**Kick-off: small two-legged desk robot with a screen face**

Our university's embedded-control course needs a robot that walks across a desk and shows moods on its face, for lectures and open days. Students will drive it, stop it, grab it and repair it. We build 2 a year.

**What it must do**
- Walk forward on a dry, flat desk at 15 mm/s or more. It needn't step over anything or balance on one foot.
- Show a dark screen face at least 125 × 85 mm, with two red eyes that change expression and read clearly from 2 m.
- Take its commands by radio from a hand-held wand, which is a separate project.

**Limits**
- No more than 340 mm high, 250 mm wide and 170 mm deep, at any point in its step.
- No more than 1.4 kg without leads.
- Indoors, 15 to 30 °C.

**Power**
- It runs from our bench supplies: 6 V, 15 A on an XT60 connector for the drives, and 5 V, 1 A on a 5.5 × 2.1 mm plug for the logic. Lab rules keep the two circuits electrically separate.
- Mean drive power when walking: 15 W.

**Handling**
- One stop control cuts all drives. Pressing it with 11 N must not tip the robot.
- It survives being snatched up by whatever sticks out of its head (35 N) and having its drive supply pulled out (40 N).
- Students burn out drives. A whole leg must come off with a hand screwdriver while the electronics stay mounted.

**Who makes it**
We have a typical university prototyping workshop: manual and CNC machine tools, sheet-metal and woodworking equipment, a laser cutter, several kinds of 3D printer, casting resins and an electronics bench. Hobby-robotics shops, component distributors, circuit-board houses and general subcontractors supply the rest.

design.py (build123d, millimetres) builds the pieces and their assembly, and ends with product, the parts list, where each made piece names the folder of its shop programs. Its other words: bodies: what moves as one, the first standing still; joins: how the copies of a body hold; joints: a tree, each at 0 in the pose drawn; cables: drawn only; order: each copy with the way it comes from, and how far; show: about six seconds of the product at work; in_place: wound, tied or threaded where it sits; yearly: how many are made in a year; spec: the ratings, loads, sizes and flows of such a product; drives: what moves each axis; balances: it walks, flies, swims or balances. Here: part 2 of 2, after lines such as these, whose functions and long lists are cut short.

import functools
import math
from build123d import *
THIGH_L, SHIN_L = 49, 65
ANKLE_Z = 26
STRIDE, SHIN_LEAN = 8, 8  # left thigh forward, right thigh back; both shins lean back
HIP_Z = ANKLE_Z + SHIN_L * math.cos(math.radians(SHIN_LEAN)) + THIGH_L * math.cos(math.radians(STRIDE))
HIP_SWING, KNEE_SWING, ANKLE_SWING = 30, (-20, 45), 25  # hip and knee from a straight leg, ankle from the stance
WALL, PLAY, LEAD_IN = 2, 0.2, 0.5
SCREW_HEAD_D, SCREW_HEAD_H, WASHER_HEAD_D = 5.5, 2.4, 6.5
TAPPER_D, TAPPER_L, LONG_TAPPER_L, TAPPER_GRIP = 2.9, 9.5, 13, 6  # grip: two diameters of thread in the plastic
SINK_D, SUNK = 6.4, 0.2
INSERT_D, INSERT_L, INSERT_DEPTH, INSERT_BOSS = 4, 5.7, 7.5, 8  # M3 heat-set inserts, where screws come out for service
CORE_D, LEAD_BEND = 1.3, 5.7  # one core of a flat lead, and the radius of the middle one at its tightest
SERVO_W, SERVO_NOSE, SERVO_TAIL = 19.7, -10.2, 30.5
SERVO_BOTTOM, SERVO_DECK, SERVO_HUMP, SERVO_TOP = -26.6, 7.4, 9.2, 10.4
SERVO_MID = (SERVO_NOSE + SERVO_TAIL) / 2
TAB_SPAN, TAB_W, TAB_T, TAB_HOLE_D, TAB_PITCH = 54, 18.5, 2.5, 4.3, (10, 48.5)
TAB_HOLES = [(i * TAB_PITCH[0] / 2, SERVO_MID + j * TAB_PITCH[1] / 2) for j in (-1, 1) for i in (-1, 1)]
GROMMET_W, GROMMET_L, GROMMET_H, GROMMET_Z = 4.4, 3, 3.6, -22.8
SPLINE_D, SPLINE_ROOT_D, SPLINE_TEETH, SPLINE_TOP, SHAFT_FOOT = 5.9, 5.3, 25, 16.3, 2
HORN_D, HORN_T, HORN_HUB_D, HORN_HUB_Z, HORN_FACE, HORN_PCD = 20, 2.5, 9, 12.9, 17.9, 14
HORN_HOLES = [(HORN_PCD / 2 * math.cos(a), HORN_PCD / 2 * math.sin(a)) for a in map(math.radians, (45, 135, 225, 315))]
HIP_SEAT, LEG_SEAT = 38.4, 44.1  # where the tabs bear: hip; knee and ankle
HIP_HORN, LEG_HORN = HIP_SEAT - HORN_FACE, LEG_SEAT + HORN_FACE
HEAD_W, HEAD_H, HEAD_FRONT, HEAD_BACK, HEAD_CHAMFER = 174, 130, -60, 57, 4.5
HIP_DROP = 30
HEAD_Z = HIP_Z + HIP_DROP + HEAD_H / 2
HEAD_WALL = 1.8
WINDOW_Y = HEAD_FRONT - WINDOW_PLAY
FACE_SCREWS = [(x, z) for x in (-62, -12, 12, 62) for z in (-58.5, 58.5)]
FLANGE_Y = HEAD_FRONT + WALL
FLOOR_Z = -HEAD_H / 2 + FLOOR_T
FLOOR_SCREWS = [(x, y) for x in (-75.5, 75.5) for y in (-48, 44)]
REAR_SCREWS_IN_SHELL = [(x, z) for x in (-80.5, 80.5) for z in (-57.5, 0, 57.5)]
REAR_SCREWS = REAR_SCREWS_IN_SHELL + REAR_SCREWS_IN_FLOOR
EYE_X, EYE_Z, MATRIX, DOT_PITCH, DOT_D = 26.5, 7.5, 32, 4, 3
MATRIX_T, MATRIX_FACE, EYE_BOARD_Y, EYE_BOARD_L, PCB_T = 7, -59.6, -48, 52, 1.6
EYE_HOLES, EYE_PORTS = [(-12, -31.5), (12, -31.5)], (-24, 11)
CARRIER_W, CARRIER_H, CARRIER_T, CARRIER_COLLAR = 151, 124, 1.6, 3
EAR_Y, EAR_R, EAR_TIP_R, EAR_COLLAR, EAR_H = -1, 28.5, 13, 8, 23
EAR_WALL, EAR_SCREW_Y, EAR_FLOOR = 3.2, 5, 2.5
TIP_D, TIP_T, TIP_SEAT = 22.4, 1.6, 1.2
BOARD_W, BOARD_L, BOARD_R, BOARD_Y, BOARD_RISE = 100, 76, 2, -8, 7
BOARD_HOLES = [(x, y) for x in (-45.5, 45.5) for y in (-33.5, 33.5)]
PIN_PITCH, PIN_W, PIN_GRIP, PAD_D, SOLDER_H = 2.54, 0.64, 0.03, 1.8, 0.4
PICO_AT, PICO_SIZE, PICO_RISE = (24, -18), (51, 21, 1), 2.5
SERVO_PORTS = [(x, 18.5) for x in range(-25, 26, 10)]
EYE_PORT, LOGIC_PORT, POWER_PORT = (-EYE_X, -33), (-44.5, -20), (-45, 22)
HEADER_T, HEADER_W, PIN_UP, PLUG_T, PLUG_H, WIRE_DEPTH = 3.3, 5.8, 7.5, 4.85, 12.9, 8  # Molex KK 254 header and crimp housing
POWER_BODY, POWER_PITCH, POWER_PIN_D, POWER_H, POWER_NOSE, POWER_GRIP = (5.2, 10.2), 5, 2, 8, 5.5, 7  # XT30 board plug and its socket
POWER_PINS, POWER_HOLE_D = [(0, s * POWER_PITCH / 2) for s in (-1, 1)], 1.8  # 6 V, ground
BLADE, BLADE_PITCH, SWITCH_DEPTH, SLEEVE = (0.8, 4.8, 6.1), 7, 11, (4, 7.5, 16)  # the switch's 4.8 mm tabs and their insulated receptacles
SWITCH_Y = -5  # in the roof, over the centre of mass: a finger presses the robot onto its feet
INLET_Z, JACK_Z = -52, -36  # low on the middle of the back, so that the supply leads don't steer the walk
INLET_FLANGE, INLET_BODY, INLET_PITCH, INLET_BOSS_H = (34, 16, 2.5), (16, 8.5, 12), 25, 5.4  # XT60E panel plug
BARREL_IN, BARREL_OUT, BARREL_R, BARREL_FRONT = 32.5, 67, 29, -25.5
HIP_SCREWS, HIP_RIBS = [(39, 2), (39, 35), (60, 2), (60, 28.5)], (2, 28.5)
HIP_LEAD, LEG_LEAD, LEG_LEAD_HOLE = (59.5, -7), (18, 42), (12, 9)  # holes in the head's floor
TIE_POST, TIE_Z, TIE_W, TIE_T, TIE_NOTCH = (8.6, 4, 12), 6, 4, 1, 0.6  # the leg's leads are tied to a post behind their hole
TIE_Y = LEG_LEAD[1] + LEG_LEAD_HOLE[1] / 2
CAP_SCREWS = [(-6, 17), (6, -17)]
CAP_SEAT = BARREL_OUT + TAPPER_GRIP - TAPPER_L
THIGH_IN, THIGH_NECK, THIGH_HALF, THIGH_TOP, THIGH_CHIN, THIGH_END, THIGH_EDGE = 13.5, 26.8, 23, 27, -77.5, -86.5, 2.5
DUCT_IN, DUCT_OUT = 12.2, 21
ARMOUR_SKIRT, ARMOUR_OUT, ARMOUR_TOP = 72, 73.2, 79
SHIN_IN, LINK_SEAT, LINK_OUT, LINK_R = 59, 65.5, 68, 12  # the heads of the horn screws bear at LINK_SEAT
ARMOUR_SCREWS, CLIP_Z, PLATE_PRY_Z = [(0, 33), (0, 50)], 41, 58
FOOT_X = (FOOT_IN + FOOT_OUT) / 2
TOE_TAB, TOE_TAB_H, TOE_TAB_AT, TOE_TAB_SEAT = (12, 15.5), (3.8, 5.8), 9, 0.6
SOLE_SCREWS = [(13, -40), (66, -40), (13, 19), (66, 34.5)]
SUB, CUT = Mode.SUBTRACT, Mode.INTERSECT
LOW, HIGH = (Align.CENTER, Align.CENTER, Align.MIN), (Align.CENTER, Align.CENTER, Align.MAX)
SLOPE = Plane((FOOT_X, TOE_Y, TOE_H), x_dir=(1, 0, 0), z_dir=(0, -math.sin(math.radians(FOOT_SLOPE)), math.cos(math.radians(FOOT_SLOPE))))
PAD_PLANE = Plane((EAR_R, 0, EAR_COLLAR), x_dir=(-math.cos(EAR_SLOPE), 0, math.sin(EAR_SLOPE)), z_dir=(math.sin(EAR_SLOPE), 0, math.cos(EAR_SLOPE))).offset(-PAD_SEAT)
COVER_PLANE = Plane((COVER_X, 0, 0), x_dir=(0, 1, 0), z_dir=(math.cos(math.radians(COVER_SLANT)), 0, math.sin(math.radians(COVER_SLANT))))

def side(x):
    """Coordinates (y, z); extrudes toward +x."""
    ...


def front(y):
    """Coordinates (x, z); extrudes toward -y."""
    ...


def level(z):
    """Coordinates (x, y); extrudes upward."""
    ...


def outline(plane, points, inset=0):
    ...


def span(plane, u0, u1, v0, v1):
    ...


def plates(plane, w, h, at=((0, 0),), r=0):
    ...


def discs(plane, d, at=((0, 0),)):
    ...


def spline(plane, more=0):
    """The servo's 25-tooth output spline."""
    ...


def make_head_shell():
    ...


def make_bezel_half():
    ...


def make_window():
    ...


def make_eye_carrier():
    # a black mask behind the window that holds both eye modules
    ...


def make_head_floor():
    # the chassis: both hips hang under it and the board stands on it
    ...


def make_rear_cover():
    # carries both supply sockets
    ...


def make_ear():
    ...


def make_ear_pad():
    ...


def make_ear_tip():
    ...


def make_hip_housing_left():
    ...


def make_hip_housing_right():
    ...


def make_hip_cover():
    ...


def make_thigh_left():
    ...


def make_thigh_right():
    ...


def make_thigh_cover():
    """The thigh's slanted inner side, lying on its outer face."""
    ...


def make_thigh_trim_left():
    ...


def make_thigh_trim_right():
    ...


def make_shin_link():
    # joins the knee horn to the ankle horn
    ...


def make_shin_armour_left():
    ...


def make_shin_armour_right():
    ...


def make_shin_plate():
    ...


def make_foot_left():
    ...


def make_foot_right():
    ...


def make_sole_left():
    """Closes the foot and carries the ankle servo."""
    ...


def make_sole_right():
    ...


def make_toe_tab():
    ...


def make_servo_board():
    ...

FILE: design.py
def make_servo_case():
    length = SERVO_TAIL - SERVO_NOSE
    with BuildPart() as case:
        extrude(plates(level(SERVO_BOTTOM), SERVO_W, length, [(0, SERVO_MID)], r=1.2), SERVO_DECK - SERVO_BOTTOM)
        for z in (SERVO_BOTTOM + 6, -3):  # joints of the three case parts
            extrude(plates(level(z), SERVO_W + 1, length + 1, [(0, SERVO_MID)]), 0.4, mode=SUB)
            extrude(plates(level(z), SERVO_W - 0.6, length - 0.6, [(0, SERVO_MID)], r=1), 0.4)
        extrude(plates(level(SERVO_DECK), 18, 33, [(0, 7.5)], r=6), SERVO_HUMP - SERVO_DECK)
        extrude(discs(level(SERVO_HUMP), 13), SERVO_TOP - SERVO_HUMP)
        extrude(plates(Plane.XY, TAB_W, TAB_SPAN, [(0, SERVO_MID)], r=1.2), TAB_T)
        extrude(outline(side(0), [(SERVO_MID - 26, TAB_T), (SERVO_MID + 26, TAB_T), (SERVO_TAIL, TAB_T + 2), (SERVO_NOSE, TAB_T + 2)]), 0.7, both=True)
        extrude(discs(Plane.XY, TAB_HOLE_D, TAB_HOLES), TAB_T, mode=SUB)
        extrude(plates(front(SERVO_NOSE), GROMMET_W, GROMMET_H, [(0, GROMMET_Z)], r=1), GROMMET_L)
        case_screws = [(i * 7.3, SERVO_MID + j * 17.8) for i in (-1, 1) for j in (-1, 1)]
        extrude(discs(level(SERVO_BOTTOM), 3.6, case_screws), 1, mode=SUB)
        extrude(discs(level(SHAFT_FOOT), SPLINE_D + 0.06), SERVO_TOP, mode=SUB)
    return case.part


def make_servo_shaft():
    with BuildPart() as shaft:
        extrude(discs(level(SHAFT_FOOT), SPLINE_D), HORN_HUB_Z - 0.5 - SHAFT_FOOT)
        extrude(spline(level(SPLINE_TOP)), HORN_HUB_Z - 0.5 - SPLINE_TOP)
        extrude(discs(level(SPLINE_TOP), 3), -7, mode=SUB)
    return shaft.part


def make_horn():
    with BuildPart() as horn:
        extrude(discs(level(HORN_FACE), HORN_D), -HORN_T)
        extrude(discs(level(HORN_FACE), HORN_HUB_D), HORN_HUB_Z - HORN_FACE)
        extrude(spline(level(HORN_HUB_Z), 0.02), SPLINE_TOP - HORN_HUB_Z, mode=SUB)
        extrude(discs(level(HORN_FACE), 3, HORN_HOLES), -HORN_T, mode=SUB)
        extrude(discs(level(HORN_FACE), 3.2), -HORN_T, mode=SUB)
    return horn.part


DOTS = [((i - 3.5) * DOT_PITCH, (j - 3.5) * DOT_PITCH) for i in range(8) for j in range(8)]
LIT = [p for p in DOTS if 13.5 < math.hypot(*p) < 15.5]  # the idle eye


def pins(count):
    return [((k - (count - 1) / 2) * PIN_PITCH, 0) for k in range(count)]


def make_eye_board():
    """It comes with its pin strips loose; polarised headers are soldered in their place."""
    back = EYE_BOARD_Y + PCB_T
    with BuildPart() as board:
        extrude(span(front(back), -MATRIX / 2, MATRIX / 2, MATRIX / 2 - EYE_BOARD_L, MATRIX / 2), PCB_T)
        extrude(plates(front(EYE_BOARD_Y), 20.3, 2.5, [(0, -12), (0, 12)]), EYE_BOARD_Y - MATRIX_FACE - MATRIX_T)  # sockets
        extrude(plates(front(EYE_BOARD_Y), 30, 7, [(0, -23)]), 4)  # driver chip
        extrude(discs(front(back), 3.2, EYE_HOLES), PCB_T, mode=SUB)
    return board.part


def make_eye_dots():
    # all 64 dots are lamps; only the ring that is lit is drawn in red
    with BuildPart() as dots:
        extrude(plates(front(MATRIX_FACE + MATRIX_T), MATRIX - 1, MATRIX - 1), 1)
        extrude(discs(front(MATRIX_FACE + MATRIX_T), DOT_D, LIT), MATRIX_T)
    return dots.part


def make_eye_matrix():
    with BuildPart() as matrix:
        extrude(plates(front(MATRIX_FACE), MATRIX, MATRIX), -MATRIX_T)
        extrude(discs(front(MATRIX_FACE), DOT_D, [p for p in DOTS if p not in LIT]), -0.2, mode=SUB)
        add(make_eye_dots(), mode=SUB)
    return matrix.part


def make_header(count):
    """A 2.54 mm header with a polarising wall."""
    with BuildPart() as header:
        extrude(plates(Plane.XY, count * PIN_PITCH, HEADER_W), HEADER_T)
        extrude(plates(Plane.XY, (count - 1) * PIN_PITCH, 0.9, [(0, 0.45 - HEADER_W / 2)]), HEADER_T + PIN_UP)
        extrude(plates(Plane.XY, PIN_W - PIN_GRIP, PIN_W - PIN_GRIP, pins(count)), HEADER_T, mode=SUB)
        extrude(discs(Plane.XY, PAD_D + PLAY, pins(count)), SOLDER_H + PLAY, mode=SUB)
    return header.part


def make_header_pin():
    with BuildPart() as pin:
        Box(PIN_W, PIN_W, HEADER_T + PIN_UP, align=LOW)
        Cone(PAD_D / 2, PIN_W, SOLDER_H, align=LOW)
    return pin.part


def make_plug(count):
    with BuildPart() as plug:
        extrude(plates(Plane.XY, count * PIN_PITCH + 0.6, PLUG_T, [(0, 0.5)]), PLUG_H)
        extrude(plates(Plane.XY, 0.8, 1.2, [(s * (count * PIN_PITCH / 2 - 0.1), -2.3) for s in (-1, 1)]), PLUG_H - 4)  # key ribs
        extrude(plates(Plane.XY, PIN_W - PIN_GRIP, PIN_W - PIN_GRIP, pins(count)), PIN_UP, mode=SUB)  # sprung contacts
        extrude(plates(level(PLUG_H), 1.8, 1.8, pins(count)), -WIRE_DEPTH, mode=SUB)  # wire entries
    return plug.part


def make_lead_tie():
    """Wound round a post and the leads in front of it, its trimmed ends twisted together."""
    half, back = TIE_POST[0] / 2, TIE_POST[1] - TIE_NOTCH
    with BuildPart() as tie:
        extrude(plates(Plane.XY, 2 * (half + TIE_T), back + CORE_D + 2 * TIE_T, [(0, (back - CORE_D) / 2)], r=TIE_T), TIE_W)
        extrude(plates(level(-1), 3.6, 4.4, [(half + 2, 1)], r=0.6), TIE_W + 2)  # twisted ends
        extrude(span(Plane.XY, -half, half, -CORE_D, back), TIE_W, mode=SUB)
    return tie.part


def power_section(z, inset=0):
    """The XT30's outline, keyed by two cut corners at the ground pin."""
    w, h = (size / 2 for size in POWER_BODY)
    return outline(level(z), [(-w, -h), (w, -h), (w, h - 1.7), (w / 2, h), (-w / 2, h), (-w, h - 1.7)], inset)


def make_power_header():
    with BuildPart() as header:
        extrude(power_section(0), POWER_H)
        extrude(power_section(POWER_H, 0.6), -POWER_NOSE - PLAY, mode=SUB)
        extrude(discs(Plane.XY, POWER_PIN_D, POWER_PINS), POWER_H - 1)
        extrude(discs(Plane.XY, POWER_HOLE_D - PLAY, POWER_PINS), -PCB_T - 1)
    return header.part


def make_power_plug():
    with BuildPart() as plug:
        extrude(power_section(0), POWER_GRIP)
        extrude(power_section(0, 0.7), -POWER_NOSE)
        extrude(discs(level(0), POWER_PIN_D - PIN_GRIP, POWER_PINS), -POWER_NOSE, mode=SUB)  # sprung contacts
        extrude(discs(level(POWER_GRIP), 3, POWER_PINS), -4, mode=SUB)  # solder cups
    return plug.part


def make_receptacle():
    """Crimped on a lead, and pushed on one of the switch's tabs."""
    with BuildPart() as receptacle:
        extrude(plates(Plane.XY, *SLEEVE[:2], r=1), -SLEEVE[2])
        extrude(plates(Plane.XY, BLADE[0] - PIN_GRIP, BLADE[1] + PLAY), -BLADE[2] - PLAY, mode=SUB)
        extrude(discs(level(-SLEEVE[2]), 3), WIRE_DEPTH, mode=SUB)
    return receptacle.part


def make_insert():
    with BuildPart() as insert:
        extrude(discs(Plane.XY, INSERT_D), -INSERT_L)
        extrude(discs(Plane.XY, 3), -INSERT_L, mode=SUB)
    return insert.part


def make_controller():
    """Raspberry Pi Pico W on its two pin strips; USB toward -x."""
    length, width, thickness = PICO_SIZE
    top = PICO_RISE + thickness
    with BuildPart() as pico:
        extrude(plates(Plane.XY, 20 * PIN_PITCH, PIN_PITCH, [(0, -8.89), (0, 8.89)]), PICO_RISE)
        extrude(plates(level(PICO_RISE), length, width), thickness)
        extrude(plates(level(top), 5.7, 8, [(-length / 2 + 1.6, 0)]), 2.7)  # USB socket
        extrude(plates(level(top), 7, 7, [(-1, 0)]), 0.9)  # RP2040
        extrude(plates(level(top), 10, 12, [(12.5, 0)]), 1.8)  # radio's can
        extrude(plates(level(top), 4.2, 3.2, [(-13.5, 3.5)]), 2.4)  # boot button
        extrude(discs(level(PICO_RISE), 2.1, [(i * 23.5, j * 5.7) for i in (-1, 1) for j in (-1, 1)]), thickness, mode=SUB)
    return pico.part


def make_inlet():
    with BuildPart() as inlet:
        extrude(plates(Plane.XY, *INLET_FLANGE[:2], r=5), INLET_FLANGE[2])
        extrude(plates(Plane.XY, *INLET_BODY[:2], r=1), -INLET_BODY[2])
        extrude(outline(level(INLET_FLANGE[2]), [(-7, -3.4), (5, -3.4), (7, -1.4), (7, 1.4), (5, 3.4), (-7, 3.4)]), -8, mode=SUB)
        extrude(discs(level(1), 3.5, [(-3.6, 0), (3.6, 0)]), -INLET_BODY[2] - 5)
        extrude(discs(Plane.XY, 3.2, [(-INLET_PITCH / 2, 0), (INLET_PITCH / 2, 0)]), INLET_FLANGE[2], mode=SUB)
    return inlet.part


def make_switch():
    with BuildPart() as switch:
        Box(21, 15, 2, align=LOW)
        Box(19, 12.7, SWITCH_DEPTH, align=HIGH)
        extrude(outline(front(0), [(-8.3, 2), (8.3, 2), (8.3, 5.1), (0, 3.1), (-8.3, 3.1)]), 5, both=True)
        extrude(plates(level(-SWITCH_DEPTH), *BLADE[:2], [(s * BLADE_PITCH / 2, 0) for s in (-1, 1)]), -BLADE[2])
        for s in (-1, 1):  # snap barbs
            extrude(outline(front(0), [(s * 9.5, -HEAD_WALL), (s * 10.1, -HEAD_WALL), (s * 9.5, -7)]), 2, both=True)
    return switch.part


def make_jack():
    with BuildPart() as jack:
        Cylinder(5, 2, align=LOW)
        Cylinder(4, 8, align=HIGH)
        Cylinder(3.25, 13, align=HIGH)
        extrude(discs(level(2), 5.7), -9, mode=SUB)
        extrude(discs(level(0), 2), -8)
    return jack.part


def make_jack_nut():
    with BuildPart() as nut:
        with BuildSketch():
            RegularPolygon(6.5, 6, major_radius=False)
            Circle(4, mode=SUB)
        extrude(amount=4)
    return nut.part


def make_screw(d, length, tip=0.36, tip_d=2.3, head_d=5.6):
    """A pan-head screw with a cross recess."""
    with BuildPart() as screw:
        revolve(outline(Plane.XZ, [(0, -length), (tip_d / 2, -length), (d / 2, tip - length), (d / 2, 0), (head_d / 2, 0), (head_d / 2, 1.2), (1.7, SCREW_HEAD_H), (0, SCREW_HEAD_H)]), Axis.Z)
        extrude(plates(level(SCREW_HEAD_H), 2.8, 0.7), -1.3, mode=SUB)
        extrude(plates(level(SCREW_HEAD_H), 0.7, 2.8), -1.3, mode=SUB)
    return screw.part


def make_tapper(length):
    return make_screw(TAPPER_D, length, 2.3, 0.6, SCREW_HEAD_D)


def make_tab_screw():
    """Its washer head spans the wide hole of a servo's tab."""
    with BuildPart() as screw:
        add(make_tapper(TAPPER_L))
        Cylinder(WASHER_HEAD_D / 2, 0.7, align=LOW)
    return screw.part


def make_sunk_screw():
    with BuildPart() as screw:
        revolve(outline(Plane.XZ, [(0, -12), (0.1, -12), (1.5, -8.4), (1.5, -1.5), (3, 0), (0, 0)]), Axis.Z)
        extrude(plates(Plane.XY, 2.8, 0.7), -1.2, mode=SUB)
        extrude(plates(Plane.XY, 0.7, 2.8), -1.2, mode=SUB)
    return screw.part


# ---- Where the links stand
SIDES = {1: "left", -1: "right"}
HEAD, HIP = Pos(0, 0, HEAD_Z), Pos(0, 0, HIP_Z)
THIGH = {s: HIP * Rot(X=-s * STRIDE) for s in SIDES}
KNEE_AT = {s: (THIGH[s] * Pos(0, 0, -THIGH_L)).position for s in SIDES}
SHIN = {s: Pos(KNEE_AT[s]) * Rot(X=-SHIN_LEAN) * Pos(0, 0, -SHIN_L) for s in SIDES}
FOOT = {s: Pos(0, SHIN[s].position.Y, 0) for s in SIDES}
BOARD = HEAD * Pos(0, BOARD_Y, FLOOR_Z + BOARD_RISE)
ON_BOARD = BOARD * Pos(0, 0, PCB_T)
REAR = HEAD * Pos(0, HEAD_BACK + WALL, 0)
X, Y, Z = Vector(1, 0, 0), Vector(0, 1, 0), Vector(0, 0, 1)


def facing(origin, z_dir, y_dir=None):
    """A place whose z points along z_dir."""
    y_dir = y_dir or (Y if abs(z_dir.Z) > 0.9 else Z)
    return Plane(origin, x_dir=y_dir.cross(z_dir), z_dir=z_dir).location


def turned(s):
    """Takes a piece that serves both legs from the left side to the right."""
    return Rot(Z=0 if s > 0 else 180)


CASES = [place for s in SIDES for place in (HIP * facing((s * HIP_SEAT, 0, 0), -s * X, Y), THIGH[s] * facing((s * LEG_SEAT, 0, -THIGH_L), s * X, -Z), FOOT[s] * facing((s * LEG_SEAT, 0, ANKLE_Z), s * X, Y))]
OUTPUTS = [place for s in SIDES for place in (THIGH[s] * facing((s * HIP_SEAT, 0, 0), -s * X), SHIN[s] * facing((s * LEG_SEAT, 0, SHIN_L), s * X), SHIN[s] * facing((s * LEG_SEAT, 0, 0), s * X))]
EARS = [HEAD * facing((s * HEAD_W / 2, EAR_Y, 0), s * X, s * Z) for s in SIDES]
EYES = [HEAD * Pos(s * EYE_X, 0, EYE_Z) for s in SIDES]
SERVO_HEADERS = [ON_BOARD * Pos(*at) for at in SERVO_PORTS]
EYE_HEADERS = [ON_BOARD * Pos(*EYE_PORT), *[eye * facing((0, EYE_BOARD_Y + PCB_T, z), Y) for eye, z in ((EYES[1], EYE_PORTS[0]), (EYES[1], EYE_PORTS[1]), (EYES[0], EYE_PORTS[0]))]]
LOGIC_HEADER, POWER_HEADER = ON_BOARD * Pos(*LOGIC_PORT) * Rot(Z=90), ON_BOARD * Pos(*POWER_PORT)
HEADERS = [*[(place, 3) for place in SERVO_HEADERS], (LOGIC_HEADER, 2), *[(place, 5) for place in EYE_HEADERS]]
INLET, JACK = [REAR * facing((0, 0, z), Y) for z in (INLET_Z, JACK_Z)]
SWITCH = HEAD * Pos(0, SWITCH_Y, HEAD_H / 2) * Rot(Z=90)

if __name__ == "__main__":
    bezel, ear, ear_pad, ear_tip = make_bezel_half(), make_ear(), make_ear_pad(), make_ear_tip()
    hip_cover, thigh_cover, shin_link, shin_plate, toe_tab = make_hip_cover(), make_thigh_cover(), make_shin_link(), make_shin_plate(), make_toe_tab()
    case, shaft, horn, lead_tie = make_servo_case(), make_servo_shaft(), make_horn(), make_lead_tie()
    eye_board, eye_matrix, eye_dots = make_eye_board(), make_eye_matrix(), make_eye_dots()
    servo_header, eye_header, header_pin, servo_plug, eye_plug, receptacle = make_header(3), make_header(5), make_header_pin(), make_plug(3), make_plug(5), make_receptacle()
    tapper, long_tapper, tab_screw = make_tapper(TAPPER_L), make_tapper(LONG_TAPPER_L), make_tab_screw()
    m3x6, m3x8, m3x10, sunk_screw, insert = make_screw(3, 6), make_screw(3, 8), make_screw(3, 10), make_sunk_screw(), make_insert()
    assembly = Compound(children=[
        HEAD * make_head_floor(),  # Head floor-1
        HEAD * make_head_shell(),  # Head shell-1
        HEAD * make_rear_cover(),  # Rear cover-1
        *[HEAD * Rot(Y=turn) * bezel for turn in (0, 180)],  # Bezel half
        HEAD * facing((0, WINDOW_Y, 0), -Y) * make_window(),  # Window-1
        HEAD * make_eye_carrier(),  # Eye carrier-1
        *[place * eye_board for place in EYES],  # Eye board
        *[place * eye_matrix for place in EYES],  # Eye matrix
        *[place * eye_dots for place in EYES],  # Eye LED dots
        *[place * ear for place in EARS],  # Ear
        *[place * Rot(Z=turn) * PAD_PLANE.location * ear_pad for place in EARS for turn in range(0, 360, 90)],  # Ear pad
        *[place * Pos(0, 0, EAR_H - TIP_SEAT) * ear_tip for place in EARS],  # Ear tip
        HIP * make_hip_housing_left(),  # Hip housing left-1
        HIP * make_hip_housing_right(),  # Hip housing right-1
        *[HIP * facing((s * BARREL_OUT, 0, 0), s * X) * hip_cover for s in SIDES],  # Hip cover
        THIGH[1] * make_thigh_left(),  # Thigh left-1
        THIGH[-1] * make_thigh_right(),  # Thigh right-1
        *[THIGH[s] * turned(s) * COVER_PLANE.location * thigh_cover for s in SIDES],  # Thigh cover
        THIGH[1] * make_thigh_trim_left(),  # Thigh trim left-1
        THIGH[-1] * make_thigh_trim_right(),  # Thigh trim right-1
        *[SHIN[s] * turned(s) * shin_link for s in SIDES],  # Shin link
        SHIN[1] * make_shin_armour_left(),  # Shin armour left-1
        SHIN[-1] * make_shin_armour_right(),  # Shin armour right-1
        *[SHIN[s] * turned(s) * shin_plate for s in SIDES],  # Shin plate
        FOOT[1] * make_foot_left(),  # Foot left-1
        FOOT[-1] * make_foot_right(),  # Foot right-1
        FOOT[1] * make_sole_left(),  # Sole left-1
        FOOT[-1] * make_sole_right(),  # Sole right-1
        *[FOOT[s] * Pos((s - 1) * FOOT_X, 0, 0) * SLOPE.location * Pos(0, TOE_TAB_AT, -TOE_TAB_SEAT) * toe_tab for s in SIDES],  # Toe tab
        *[place * case for place in CASES],  # Servo case
        *[place * shaft for place in OUTPUTS],  # Servo shaft
        *[place * horn for place in OUTPUTS],  # Horn
        BOARD * make_servo_board(),  # Servo board-1
        ON_BOARD * Pos(*PICO_AT) * make_controller(),  # Controller-1
        *[place * servo_header for place in SERVO_HEADERS],  # Servo header
        *[place * Pos(0, 0, HEADER_T) * servo_plug for place in SERVO_HEADERS],  # Servo plug
        LOGIC_HEADER * make_header(2),  # Logic header-1
        LOGIC_HEADER * Pos(0, 0, HEADER_T) * make_plug(2),  # Logic plug-1
        *[place * eye_header for place in EYE_HEADERS],  # Eye header
        *[place * Pos(0, 0, HEADER_T) * eye_plug for place in EYE_HEADERS],  # Eye plug
        *[place * Pos(*pin) * header_pin for place, count in HEADERS for pin in pins(count)],  # Header pin
        POWER_HEADER * make_power_header(),  # Power header-1
        POWER_HEADER * Pos(0, 0, POWER_H) * make_power_plug(),  # Power plug-1
        *[SWITCH * Pos(s * BLADE_PITCH / 2, 0, -SWITCH_DEPTH) * receptacle for s in SIDES],  # Tab receptacle
        *[HEAD * Pos(s * LEG_LEAD[0], TIE_Y, FLOOR_Z + TIE_Z) * lead_tie for s in SIDES],  # Lead tie
        INLET * make_inlet(),  # Servo supply inlet-1
        SWITCH * make_switch(),  # Stop switch-1
        JACK * make_jack(),  # Logic supply jack-1
        JACK * Pos(0, 0, -WALL - 4) * make_jack_nut(),  # Jack nut-1
        *[place * Pos(*at, TAB_T) * tab_screw for place in CASES for at in TAB_HOLES],  # Tab screw
        *[place * Pos(0, 0, HORN_FACE) * m3x6 for place in OUTPUTS],  # Spline screw, thread lock
        *[OUTPUTS[k] * Pos(*at, HIP_SEAT - THIGH_IN) * m3x10 for k in (0, 3) for at in HORN_HOLES],  # Thigh screw, thread lock
        *[OUTPUTS[k] * Pos(*at, LINK_SEAT - LEG_SEAT) * m3x6 for k in (1, 2, 4, 5) for at in HORN_HOLES],  # Shin screw, thread lock
        *[SHIN[s] * facing((s * ARMOUR_OUT, y, z), s * X) * long_tapper for s in SIDES for y, z in ARMOUR_SCREWS],  # Armour screw
        *[FOOT[s] * facing((s * x, y, SUNK), -Z) * sunk_screw for s in SIDES for x, y in SOLE_SCREWS],  # Sole screw
        *[HIP * facing((s * CAP_SEAT, y, z), -s * X) * tapper for s in SIDES for y, z in CAP_SCREWS],  # Hip cover screw
        *[HEAD * Pos(s * x, y, FLOOR_Z) * m3x8 for s in SIDES for x, y in HIP_SCREWS],  # Hip screw
        *[HIP * Pos(s * x, y, HIP_DROP) * insert for s in SIDES for x, y in HIP_SCREWS],  # Hip insert
        *[ON_BOARD * Pos(*at) * tapper for at in BOARD_HOLES],  # Board screw
        *[HEAD * facing((x, y, -HEAD_H / 2), -Z) * m3x8 for x, y in FLOOR_SCREWS],  # Floor screw
        *[HEAD * facing((x, y, FLOOR_Z), -Z) * insert for x, y in FLOOR_SCREWS],  # Floor insert
        *[HEAD * facing((x, FLANGE_Y + CARRIER_T, z), Y) * tapper for x, z in FACE_SCREWS],  # Face screw

        *[eye * facing((x, EYE_BOARD_Y + PCB_T, z), Y) * tapper for eye in EYES for x, z in EYE_HOLES],  # Eye screw
        *[place * Pos(s * EAR_SCREW_Y, 0, EAR_FLOOR) * tapper for place in EARS for s in SIDES],  # Ear screw
        *[INLET * Pos(s * INLET_PITCH / 2, 0, INLET_FLANGE[2]) * tapper for s in SIDES],  # Inlet screw
        *[REAR * facing((x, 0, z), Y) * m3x8 for x, z in REAR_SCREWS],  # Rear screw
        *[HEAD * facing((x, HEAD_BACK, z), Y) * insert for x, z in REAR_SCREWS],  # Rear insert
    ])

WHITE, BLACK, SILVER, GREY = "#efeee8 plastic", "#161616 plastic", "#b9babc plastic", "#5c5c5c plastic"
PRINTED = {
    **dict.fromkeys(["Head floor", "Head shell", "Rear cover", "Bezel half", "Hip cover", "Thigh cover", "Shin link", "Shin plate"], WHITE),
    **{f"{name} {hand}": WHITE for name in ("Hip housing", "Thigh", "Shin armour", "Foot", "Sole") for hand in SIDES.values()},
    **dict.fromkeys(["Thigh trim left", "Thigh trim right", "Toe tab"], SILVER),
    "Eye carrier": BLACK, "Ear": BLACK, "Ear pad": GREY, "Ear tip": GREY,
}
SERVO = "MG996R metal-gear hobby servo with potentiometer, 6 V, 2.5 A stall, 1.08 N m"
EYE = "MAX7219 8 x 8 red LED matrix module 32 mm, 5 V"
HEADER = "Molex KK 254 polarised pin header 2.54 mm, 4 A, in 2, 3 and 5 ways"
SCREWS = {
    **dict.fromkeys(["Hip cover screw", "Board screw", "Face screw", "Eye screw", "Ear screw", "Inlet screw"], "TAPPING 2.9x9.5"),
    **dict.fromkeys(["Hip screw", "Floor screw", "Rear screw"], "ISO7045 M3x8"),
    "Armour screw": "TAPPING 2.9x13", "Sole screw": "WOOD 3x12",
    "Spline screw, thread lock": "ISO7045 M3x6", "Shin screw, thread lock": "ISO7045 M3x6", "Thigh screw, thread lock": "ISO7045 M3x10",
}
SERVO_STALL, SERVO_RATED, SERVO_SPEED = 1.08, 0.46, 430  # N m and deg/s at 6 V; no lasting torque is published, so rated is half the stall at 4.8 V
JOINTS = ("hip", "knee", "ankle")
SERVO_CORES = {-1: "brown", 0: "red", 1: "orange"}  # ground, 6 V, pulse
EYE_CORES = {-2: "red", -1: "black", 0: "yellow", 1: "green", 2: "blue"}  # 5 V, ground, data, select, clock
FANNED = X * (PIN_PITCH / CORE_D)  # a flat lead's cores where they enter a plug


def copies(name, count, group=0):
    """The group-th run of count copies."""
    return [f"{name}-{group * count + k + 1}" for k in range(count)]


def put(names, way, travel):
    return {"put": [names] if isinstance(names, str) else names, "from": list(way), "travel": travel}


def drive_parts(n):
    """What turns with servo n."""
    return [f"Servo shaft-{n}", f"Horn-{n}", f"Spline screw, thread lock-{n}"]


def fit_servo(n, way, entry=None):
    return [put([f"Servo case-{n}", f"Servo shaft-{n}"], entry or way, 60), put(copies("Tab screw", 4, n - 1), way, 30), put(f"Horn-{n}", way, 15), put(f"Spline screw, thread lock-{n}", way, 15)]


def leg_bodies(k, hand):
    return {
        f"{hand} thigh": [f"Thigh {hand}-1", f"Thigh cover-{k + 1}", f"Thigh trim {hand}-1", *drive_parts(3 * k + 1), *copies("Thigh screw, thread lock", 4, k), f"Servo case-{3 * k + 2}", *copies("Tab screw", 4, 3 * k + 1)],
        f"{hand} shin": [f"Shin link-{k + 1}", f"Shin armour {hand}-1", f"Shin plate-{k + 1}", *drive_parts(3 * k + 2), *drive_parts(3 * k + 3), *copies("Shin screw, thread lock", 8, k), *copies("Armour screw", 2, k)],
        f"{hand} foot": [f"Foot {hand}-1", f"Sole {hand}-1", f"Toe tab-{k + 1}", *copies("Sole screw", 4, k), f"Servo case-{3 * k + 3}", *copies("Tab screw", 4, 3 * k + 2)],
    }


def leg_joints(s, hand):
    hip, knee = -s * STRIDE, s * STRIDE - SHIN_LEAN  # as they stand, from a straight leg
    return [
        {"name": f"{hand} hip", "type": "hinge", "on": "head", "moves": f"{hand} thigh", "at": [s * HIP_HORN, 0, HIP_Z], "axis": X, "range": [-HIP_SWING - hip, HIP_SWING - hip]},
        {"name": f"{hand} knee", "type": "hinge", "on": f"{hand} thigh", "moves": f"{hand} shin", "at": KNEE_AT[s] + X * s * LEG_HORN, "axis": X, "range": [a - knee for a in KNEE_SWING]},
        {"name": f"{hand} ankle", "type": "hinge", "on": f"{hand} shin", "moves": f"{hand} foot", "at": SHIN[s].position + X * s * LEG_HORN, "axis": X, "range": [-ANKLE_SWING, ANKLE_SWING]},
    ]


def leg_steps(k, s, hand):
    out, ahead, on_toe = X * s, (THIGH[s] * facing((0, 0, 0), -Y)).z_axis.direction, SLOPE.z_dir
    hip = [{"put": [f"Hip housing {hand}-1"]}, put(copies("Hip insert", 4, k), Z, 10), put(f"Hip cover-{k + 1}", out, 15), put(copies("Hip cover screw", 2, k), -out, 45), *fit_servo(3 * k + 1, -out)]
    thigh = [{"put": [f"Thigh {hand}-1"]}, *fit_servo(3 * k + 2, out)]
    foot = [{"put": [f"Sole {hand}-1"]}, *fit_servo(3 * k + 3, out, Z), put(f"Shin link-{k + 1}", out, 20), put(copies("Shin screw, thread lock", 4, 2 * k + 1), out, 15),
            put(f"Foot {hand}-1", Z, 110), put(copies("Sole screw", 4, k), -Z, 20), put(f"Toe tab-{k + 1}", on_toe, 10)]
    return [
        {"group": f"{hand} hip unit", "steps": hip}, {"put": [f"@{hand} hip unit"]},
        {"group": f"{hand} thigh unit", "steps": thigh}, put(f"@{hand} thigh unit", -out, 60), put(copies("Thigh screw, thread lock", 4, k), -out, 20),
        {"group": f"{hand} foot unit", "steps": foot}, put(f"@{hand} foot unit", out, 70), put(copies("Shin screw, thread lock", 4, 2 * k), out, 15),
        put(f"Shin armour {hand}-1", out, 25), put(copies("Armour screw", 2, k), out, 20),
        put(f"Thigh cover-{k + 1}", -out, 15), put(f"Thigh trim {hand}-1", ahead, 15),
    ]


def header_steps(board, way):
    """Each header goes on its board with its pins, as it is sold."""
    return [put([header, *[pin for pin, home in zip(HEADER_PINS, PIN_HOMES) if home[0] == header]], way, 15) for header, _, carrier in PORTS if carrier == board]


def eye_steps(n):
    module = [{"put": [f"Eye board-{n}", f"Eye matrix-{n}", f"Eye LED dots-{n}"]}, *header_steps(f"Eye board-{n}", Y)]
    return [{"group": f"eye {n}", "steps": module}, put(f"@eye {n}", Y, 25)]


def plug_in(name, lift):
    """Through the open back of the head, then onto its pins."""
    return {"put": [name], "path": [list(lift), [0, HEAD_BACK - HEAD_FRONT, 0]]}


def ear_steps(k, out):
    pads = [put(name, (EARS[k] * Rot(Z=90 * i) * PAD_PLANE.location).z_axis.direction, 10) for i, name in enumerate(copies("Ear pad", 4, k))]
    return [put(f"Ear-{k + 1}", out, 15), put(copies("Ear screw", 2, k), out, 35), put(f"Ear tip-{k + 1}", out, 10), *pads]


def route(body, place, points, s=1, core=0):
    """Cable points (x, y, z, heading) on a link; s mirrors them for the right leg.
    The cores of a flat lead lie side by side along x, or along a fifth entry, whose length spreads them."""
    here = lambda v: (place * Pos(s * v.X, v.Y, v.Z)).position
    through = []
    for x, y, z, heading, *given in points:
        heading, across = Vector(heading).normalized(), given[0] if given else X
        shift = (across - heading * across.dot(heading)).normalized() * across.length * core * CORE_D
        through.append([body, here(Vector(x, y, z) + shift), here(heading) - place.position])
    return through


def servo_leads(s, hand, core):
    """One core of a leg's three leads. They lie in the duct and the clip, and hang in a slack loop across each joint."""
    thigh, shin, foot = (f"{hand} {link}" for link in ("thigh", "shin", "foot"))
    on = lambda body, place, *points: route(body, place, points, s, s * core)
    nose, plug_y, pin_z = SERVO_NOSE - GROMMET_L, BOARD_Y + SERVO_PORTS[0][1], FLOOR_Z + BOARD_RISE + PCB_T + HEADER_T + PIN_UP
    plug_z, top, abreast = pin_z + PLUG_H - PIN_UP, -THIGH_L - nose, 1.6 * CORE_D
    far, near = LEAD_BEND * math.sqrt(0.5), LEAD_BEND * (1 - math.sqrt(0.5))  # half way round the bend at a grommet
    hip_x, leg_x, duct, clip_x = HIP_SEAT - GROMMET_Z, LEG_SEAT + GROMMET_Z, (DUCT_IN + DUCT_OUT) / 2, SHIN_IN - 1.2
    ankle_port, knee_port, hip_port = (x for x, _ in SERVO_PORTS[3:])
    plug = lambda port: [(port, plug_y, z, -Z, FANNED) for z in (plug_z, pin_z)]

    def to_head(x, port, across):
        leave = on(thigh, THIGH[s], (x, duct, -21, Z, across), (x, duct, -2, Z), (x, THIGH_HALF, 4, Y))
        tied_y = TIE_Y - CORE_D / 2
        loop = on("head", HIP, (x, 52, 13, Z), (x, tied_y, HIP_DROP, Z))
        crest = ((x + port) / 2, (tied_y + plug_y) / 2, plug_z + 10, ((port - x) / 25, -1, 0))
        return leave + loop + on("head", HEAD, (x, tied_y, plug_z - 5, Z), crest, *plug(port))

    hip = on("head", HIP, (hip_x, nose, 0, -Y, Z), (hip_x, nose - far, near, Z - Y, Z), (hip_x, nose - LEAD_BEND, LEAD_BEND, Z, Y), (59.5, -13, 16, (0, 0.7, 1)), (*HIP_LEAD, 27, Z))
    hip += on("head", HEAD, (*HIP_LEAD, plug_z - 5, Z), (42, 5, plug_z + 14, (-1, 0.7, 0)), *plug(hip_port))
    knee = on(thigh, THIGH[s], (leg_x, 0, top, Z, Y), (leg_x, near, top + far, Y + Z, Y), (leg_x, LEAD_BEND, top + LEAD_BEND, Y, -Z), (leg_x, 8.5, top + LEAD_BEND, Y, -Z))
    knee += to_head(LEG_LEAD[0] + abreast, knee_port, Y)
    ankle = on(foot, FOOT[s], (leg_x, nose, ANKLE_Z, -Y, Z), (leg_x, nose - far, ANKLE_Z + near, Z - Y, Z), (leg_x, nose - LEAD_BEND, ANKLE_Z + LEAD_BEND, Z, Y))
    ankle += on(foot, FOOT[s], (22.5, -11, 39.5, (0.3, 1, 0), -Z), (34, -1, 40, X, -Z), (47, -1, 40, X, -Y))
    ankle += on(shin, SHIN[s], (clip_x - 1, 6, 22, Z, -Y), (clip_x, 0, CLIP_Z - 5, Z, -Y), (clip_x, 0, CLIP_Z + 3, Z, -Y), (clip_x - 0.5, 12, 51.5, Y, Z), (clip_x - 2.5, 26.5, 60, Z, -Y))
    ankle += on(thigh, THIGH[s], (46, duct, 3 - THIGH_L, -X, -Y), (38, duct, 3 - THIGH_L, -X, -Y)) + to_head(LEG_LEAD[0] - abreast, ankle_port, -Y)
    return [{"d": CORE_D, "finish": f"{SERVO_CORES[core]} plastic", "through": lead} for lead in (hip, knee, ankle)]


def eye_leads(core):
    """One core of the ribbons from the board to the right eye, and on to the left eye."""
    header_z, port_y, (in_z, out_z) = FLOOR_Z + BOARD_RISE + PCB_T + HEADER_T, EYE_BOARD_Y + PCB_T + HEADER_T, (EYE_Z + z for z in EYE_PORTS)
    into_eye = lambda x: [(x, port_y + depth, in_z, -Y, FANNED) for depth in (PLUG_H, PIN_UP)]
    first = [*[(EYE_PORT[0], BOARD_Y + EYE_PORT[1], header_z + h, Z, FANNED) for h in (PIN_UP, PLUG_H)], (-EYE_X, -32, -28, Y), (-EYE_X, 4, -28, Y), (-EYE_X, 11, -21, Z), (-EYE_X, 4, -14, -Y), *into_eye(-EYE_X)]
    second = [*[(-EYE_X, port_y + depth, out_z, Y, FANNED) for depth in (PIN_UP, PLUG_H)], (0, -12, 1, (1, 0, -0.66)), *into_eye(EYE_X)]
    return [{"d": CORE_D, "finish": f"{EYE_CORES[core]} plastic", "through": route("head", HEAD, points, core=core)} for points in (first, second)]


def supply_leads():
    """The harness of the rear cover. It hangs in service loops, so that the cover lies 100 mm off while it is plugged in."""
    inlet_y, jack_y = (HEAD_BACK + WALL - depth for depth in (16, 13))
    board_z, tab_z = FLOOR_Z + BOARD_RISE + PCB_T, HEAD_H / 2 - SWITCH_DEPTH - SLEEVE[2]
    tab = lambda k, way: [(0, SWITCH_Y + k * BLADE_PITCH / 2, tab_z + depth, way * Z) for depth in (0, WIRE_DEPTH)[::way]]
    power = lambda k: [(POWER_PORT[0], BOARD_Y + POWER_PORT[1] + k * POWER_PITCH / 2, board_z + POWER_H + POWER_GRIP + h, -Z) for h in (0, -4)]
    logic = lambda k: [(LOGIC_PORT[0], BOARD_Y + LOGIC_PORT[1] + k * PIN_PITCH / 2, board_z + HEADER_T + h, -Z) for h in (PLUG_H, PIN_UP)]
    leads = [
        (2.6, "red", [(3.6, inlet_y, INLET_Z, -Y), (3.6, inlet_y - 16, INLET_Z + 16, Z), (3.6, inlet_y - 16, -20, Z), (45, 20, 5, -Y), (15, -1.5, 18, -X, Y), *tab(1, 1)]),
        (2.6, "red", [*tab(-1, -1), (-22, -4, 12, -X, Y), *power(-1)]),
        (2.6, "black", [(-3.6, inlet_y, INLET_Z, -Y), (-3.6, inlet_y - 14, INLET_Z + 14, Z), (-3.6, inlet_y - 14, -5, Z), (-24, 25, 20, -X, Y), *power(1)]),
        *[(1.5, colour, [(-1.5 * k, jack_y, JACK_Z, -Y), (-1.5 * k, 39, -28, Z), (-1.5 * k, 39, 5, Z), (-25 - k, 12 + k, 36 - k, (-1, -1.5, 0)), *logic(k)])
          for k, colour in ((-1, "red"), (1, "black"))],
    ]
    return [{"d": d, "finish": f"{colour} plastic", "through": route("head", HEAD, points)} for d, colour, points in leads]


def pose(seconds, left, right):
    """Thigh and shin angles of each leg from upright, lower end back; the ankles keep both soles level."""
    move = {}
    for (s, hand), (thigh, shin) in zip(SIDES.items(), (left, right)):
        hip = thigh + s * STRIDE
        move |= {f"{hand} hip": hip, f"{hand} knee": shin + SHIN_LEAN - hip, f"{hand} ankle": -shin - SHIN_LEAN}
    return {"move": move, "seconds": seconds}


# each header, its plug and its board
PORTS = [*[(f"Servo header-{n}", f"Servo plug-{n}", "Servo board-1") for n in range(1, 7)], ("Logic header-1", "Logic plug-1", "Servo board-1"),
         *zip(copies("Eye header", 4), copies("Eye plug", 4), ("Servo board-1", "Eye board-2", "Eye board-2", "Eye board-1"))]
PIN_HOMES = [port for port, (_, count) in zip(PORTS, HEADERS) for _ in range(count)]
HEADER_PINS = copies("Header pin", len(PIN_HOMES))
FLOOR_INSERTS, REAR_INSERTS = copies("Floor insert", len(FLOOR_SCREWS)), copies("Rear insert", len(REAR_SCREWS))
REAR_INSERTS_IN_SHELL, REAR_INSERTS_IN_FLOOR = REAR_INSERTS[:len(REAR_SCREWS_IN_SHELL)], REAR_INSERTS[len(REAR_SCREWS_IN_SHELL):]
LEGS = [(k, s, hand) for k, (s, hand) in enumerate(SIDES.items())]
# With pitch axes only, the weight can't go over one foot, so the robot shuffles. In each step one leg lifts, reaches and lands: it is up to 6 mm
# shorter than the other, and 2 mm or more over three quarters of its stride, which outlasts the play and sag of the servos. The robot rolls about
# 4 degrees onto the other sole's inner edge, and the swinging foot slides on its outer edge with a fifth to a quarter of the weight.
# It makes 20 to 35 mm a second, by the desk's friction and the servos' play, and waddles up to 9 degrees to each side.
# No stored pose leans a shin over 14 degrees, 5 short of where its armour meets the foot.
LIFTING, BEARING, REACHING, PUSHING, AHEAD, BEHIND = (-24, 14), (-3, 2), (-27, -5), (2, 9), (-12, -10), (5, 14)
STANDING, CROUCH = (-8, 8), (-28, 13)
STEP = [(0.4, BEARING, LIFTING), (0.4, PUSHING, REACHING), (0.3, BEHIND, AHEAD)]
TWO_STEPS = [*[pose(seconds, stance, swing) for seconds, stance, swing in STEP], *[pose(seconds, swing, stance) for seconds, stance, swing in STEP]]
BOB = [pose(0.4, STANDING, STANDING), pose(0.4, CROUCH, CROUCH), pose(0.4, STANDING, STANDING)]
product = {
    "name": "Screen-face biped desk robot",
    "yearly": 2,
    "pieces": {
        **{name: {"folder": name.lower().replace(" ", "_"), "material": "PLA", "finish": finish} for name, finish in PRINTED.items()},
        "Window": {"folder": "window", "material": "acrylic", "finish": "smoked dark grey clear"},
        "Servo board": {"folder": "servo_board", "material": "FR4", "finish": "green"},
        "Servo case": {"bought": SERVO, "finish": BLACK, "grams": 52},
        "Servo shaft": {"bought": SERVO, "finish": "brass", "material": "brass C360", "grams": 3, "threads": [{"male": False, "d": 3, "pitch": 0.5, "from": [0, 0, SPLINE_TOP], "to": [0, 0, SPLINE_TOP - 7]}]},
        # the horn's screws take the whole thickness of its tapped disc
        "Horn": {"bought": "25T disc servo horn 20 mm, black", "finish": "black paint", "material": "aluminium 6061-T6", "grams": 2.3,
                 "threads": [{"male": False, "d": 3, "pitch": 0.5, "from": [*at, HORN_FACE], "to": [*at, HORN_FACE - HORN_T]} for at in HORN_HOLES]},
        "Eye board": {"bought": EYE, "finish": "blue plastic", "grams": 7},
        "Eye matrix": {"bought": EYE, "finish": BLACK, "grams": 6},
        "Eye LED dots": {"bought": EYE, "finish": "#ff1c24 plastic", "grams": 2},
        "Controller": {"bought": "Raspberry Pi Pico W radio microcontroller module with pin strips", "finish": "green plastic", "grams": 6},
        "Servo header": {"bought": HEADER, "finish": "white plastic", "grams": 0.2},
        "Servo plug": {"bought": "Molex KK 254 keyed 3-way plug with crimp contacts, 4 A", "finish": BLACK, "grams": 0.5},
        "Eye header": {"bought": HEADER, "finish": "white plastic", "grams": 0.3},
        "Header pin": {"bought": HEADER, "finish": "tinned brass", "material": "brass C360", "grams": 0.04},
        "Eye plug": {"bought": "Molex KK 254 keyed 5-way plug with crimp contacts, 4 A", "finish": BLACK, "grams": 0.7},
        "Logic header": {"bought": HEADER, "finish": "white plastic", "grams": 0.15},
        "Logic plug": {"bought": "Molex KK 254 keyed 2-way plug with crimp contacts, 4 A", "finish": BLACK, "grams": 0.4},
        "Power header": {"bought": "XT30UPB keyed 2-pole board connector, 15 A, 30 A peak", "finish": "yellow plastic", "grams": 0.9},
        "Power plug": {"bought": "XT30U keyed 2-pole plug, 15 A, 30 A peak", "finish": "yellow plastic", "grams": 1},
        "Tab receptacle": {"bought": "insulated crimp terminal, 4.8 mm receptacle, 16 A", "finish": "blue plastic", "grams": 0.7},
        "Servo supply inlet": {"bought": "XT60E panel plug 30 A", "finish": "yellow plastic", "grams": 6},
        "Stop switch": {"bought": "rocker switch 21 x 15, 16 A at 12 V DC", "finish": "red plastic", "grams": 4},
        "Tab screw": {"bought": "washer-head tapping screw 2.9 x 9.5, head 6.5", "finish": "blackened steel", "material": "bolt steel 23MnB4", "grams": 0.6,
                      "threads": [{"male": True, "d": TAPPER_D, "pitch": -1.3, "from": [0, 0, 0], "to": [0, 0, -TAPPER_L]}]},
        "Lead tie": {"bought": "plastic-coated wire twist tie 4 x 100", "finish": BLACK, "grams": 0.2},
        "Logic supply jack": {"bought": "JACK 5.5x2.1"},
        "Jack nut": {"bought": "ISO4035 M8x1"},
        **{name: {"bought": f"INSERT M3x{INSERT_L}"} for name in ("Hip insert", "Floor insert", "Rear insert")},
        **{name: {"bought": size, "finish": "blackened steel"} for name, size in SCREWS.items()},
    },
    "bodies": {"head": ["Head floor-1"], **{name: members for k, _, hand in LEGS for name, members in leg_bodies(k, hand).items()}},
    "joins": [
        # spots of hot glue, so that covers, plates and ear tips can be prised off their screws at their notches
        *[[f"{a}-{k + 1}", f"{b} {hand}-1", "glue"] for k, _, hand in LEGS for a, b in (("Thigh cover", "Thigh"), ("Shin plate", "Shin armour"), ("Toe tab", "Foot"))],
        *[[f"Thigh trim {hand}-1", f"Thigh {hand}-1", "glue"] for hand in SIDES.values()],
        *[[name, f"Ear-{k + 1}", "glue"] for k in (0, 1) for name in (f"Ear tip-{k + 1}", *copies("Ear pad", 4, k))],
        *[[name, "Servo board-1", "solder"] for name in ("Controller-1", "Power header-1")],
        *[[pin, board, "solder"] for pin, (_, _, board) in zip(HEADER_PINS, PIN_HOMES)],
        *[[pin, holder, "press"] for pin, home in zip(HEADER_PINS, PIN_HOMES) for holder in home[:2]],
        ["Power plug-1", "Power header-1", "press"], *[[name, "Stop switch-1", "press"] for name in copies("Tab receptacle", 2)],
        # the knurled inserts are pressed in hot
        *[[name, f"Hip housing {hand}-1", "press"] for k, _, hand in LEGS for name in copies("Hip insert", 4, k)],
        *[[name, "Head shell-1", "press"] for name in FLOOR_INSERTS + REAR_INSERTS_IN_SHELL],
        *[[name, "Head floor-1", "press"] for name in REAR_INSERTS_IN_FLOOR],
        *[["Window-1", half, "glue"] for half in copies("Bezel half", 2)],
        *[[tie, "Head floor-1", "tie"] for tie in copies("Lead tie", 2)],
        ["Stop switch-1", "Head shell-1", "snap"],
    ],
    "joints": [joint for _, s, hand in LEGS for joint in leg_joints(s, hand)],
    "drives": [{"joint": f"{hand} {joint}", "by": [f"Servo case-{3 * k + i + 1}", f"Servo shaft-{3 * k + i + 1}"], "rated": SERVO_RATED, "peak": SERVO_STALL, "speed": SERVO_SPEED, "brake": False}
               for k, _, hand in LEGS for i, joint in enumerate(JOINTS)],
    "balances": True,  # it walks on stored poses, with no balance feedback
    # Servo rail: 6 V from a 15 A bench supply > XT60 inlet > stop switch > XT30 plug J1 > 10 A fuse F1 (the supply gives 150 % of it, and it
    #   opens from 135 %) > MOSFET Q4, which blocks a reversed supply > 1000 uF > resettable fuses F11 to F16 > headers J11 to J16.
    #   Each servo (motor, driver and potentiometer in one case, 2.5 A at stall) has its own three-wire flat lead to its header;
    #   its fuse holds 1.25 A (the rated torque), passes the stall current for some seconds, and trips by 2.5 A, under the 4 A of its contacts;
    #   its pulse comes from the controller through one of the optocouplers U1 to U6. The stop switch cuts all six.
    # Logic rail: 5 V, 1 A from a second supply > jack > keyed plug J2 > diode > controller, and header J3 > five-wire ribbon > right eye > left eye;
    #   data, select and clock go from the controller through the level shifters Q1 to Q3.
    #   The two rails share no ground. Commands come by radio from the wand, which is a device of its own.
    # The servos' 300 mm leads are cut to length and get keyed plugs. The ankles' are spliced 50 longer in the thigh's duct; the splice isn't drawn
    "cables": [
        *[lead for _, s, hand in LEGS for core in SERVO_CORES for lead in servo_leads(s, hand, core)],
        *[lead for core in EYE_CORES for lead in eye_leads(core)], *supply_leads(),
    ],
    # Each servo is driven to its middle before its horn goes on, and each lead is laid before the piece that covers it.
    # The shell, the rear cover and the chassis meet only by plugs, which are reached through the open back.
    # Before the shin plates go on, each joint's zero is trimmed in the controller to about 1 degree: a 2 mm pin goes through the setting holes of
    # knee and ankle, and a 3 mm strip between the thigh's flat top and the head's floor.
    # Rear cover, shell and legs come off by machine screws in inserts; a leg by four, with the board in its place.
    "order": [
        {"put": ["Head floor-1"]}, put(REAR_INSERTS_IN_FLOOR, Y, 15),
        *[step for k, s, hand in LEGS for step in ({"group": f"{hand} leg", "steps": leg_steps(k, s, hand)}, put(f"@{hand} leg", -Z, 40), put(copies("Hip screw", 4, k), Z, 20))],
        {"group": "board", "steps": [{"put": ["Servo board-1"]}, put(["Controller-1", "Power header-1"], Z, 15), *header_steps("Servo board-1", Z)]},
        put("@board", Z, 20), put(copies("Board screw", 4), Z, 30), put([*copies("Servo plug", 6), "Eye plug-1"], Z, 15),
        {"put": copies("Lead tie", 2), "in_place": "tied"},
        {"group": "back", "steps": [
            {"put": ["Rear cover-1"]}, put(["Servo supply inlet-1", "Logic supply jack-1"], Y, 25), put(copies("Inlet screw", 2), Y, 15), put("Jack nut-1", -Y, 20)]},
        {"group": "shell", "steps": [
            {"put": ["Head shell-1"]}, put(FLOOR_INSERTS, -Z, 15), put(REAR_INSERTS_IN_SHELL, Y, 15),
            {"group": "visor", "steps": [{"put": ["Bezel half-1"]}, put("Bezel half-2", -X, 15), put("Window-1", Y, 15)]}, put("@visor", -Y, 15),
            {"group": "face", "steps": [{"put": ["Eye carrier-1"]}, *eye_steps(1), *eye_steps(2), put(copies("Eye screw", 4), Y, 20), put(copies("Eye plug", 4)[2:], Y, 15)]},
            put("@face", Y, 130), put(copies("Face screw", 8), Y, 30), put("Stop switch-1", Z, 25), *ear_steps(0, X), *ear_steps(1, -X)]},
        put("@shell", Z, 60), put(copies("Floor screw", 4), -Z, 15),
        put("Eye plug-2", Y, 110), plug_in("Logic plug-1", 30 * Z), plug_in("Power plug-1", 30 * Z), *[plug_in(name, -10 * Z) for name in copies("Tab receptacle", 2)[::-1]],
        put("@back", Y, 30), put(copies("Rear screw", len(REAR_SCREWS)), Y, 15),
        *[put(f"Shin plate-{k + 1}", s * X, 10) for k, s, _ in LEGS],
    ],
    "show": [{"light": True, "seconds": 0.3}, *TWO_STEPS, *TWO_STEPS, *BOB, pose(0.4, (-STRIDE, -SHIN_LEAN), (STRIDE, -SHIN_LEAN))],
    "spec": {"grams": 1150, "volts": 6, "watts": 15, "loads": [
        *[{"joint": f"{hand} {joint}", "newton_metres": SERVO_STALL} for hand in SIDES.values() for joint in JOINTS],
        {"on": "Servo supply inlet-1", "newtons": 40, "way": [0, 1, 0]},  # pulling the plug
        {"on": "Stop switch-1", "newtons": 11, "way": [0, 0, -1]},  # a finger on the rocker
        {"on": "Ear-1", "newtons": 35, "way": [0, 0, 1]},  # snatched up by an ear
    ]},
}
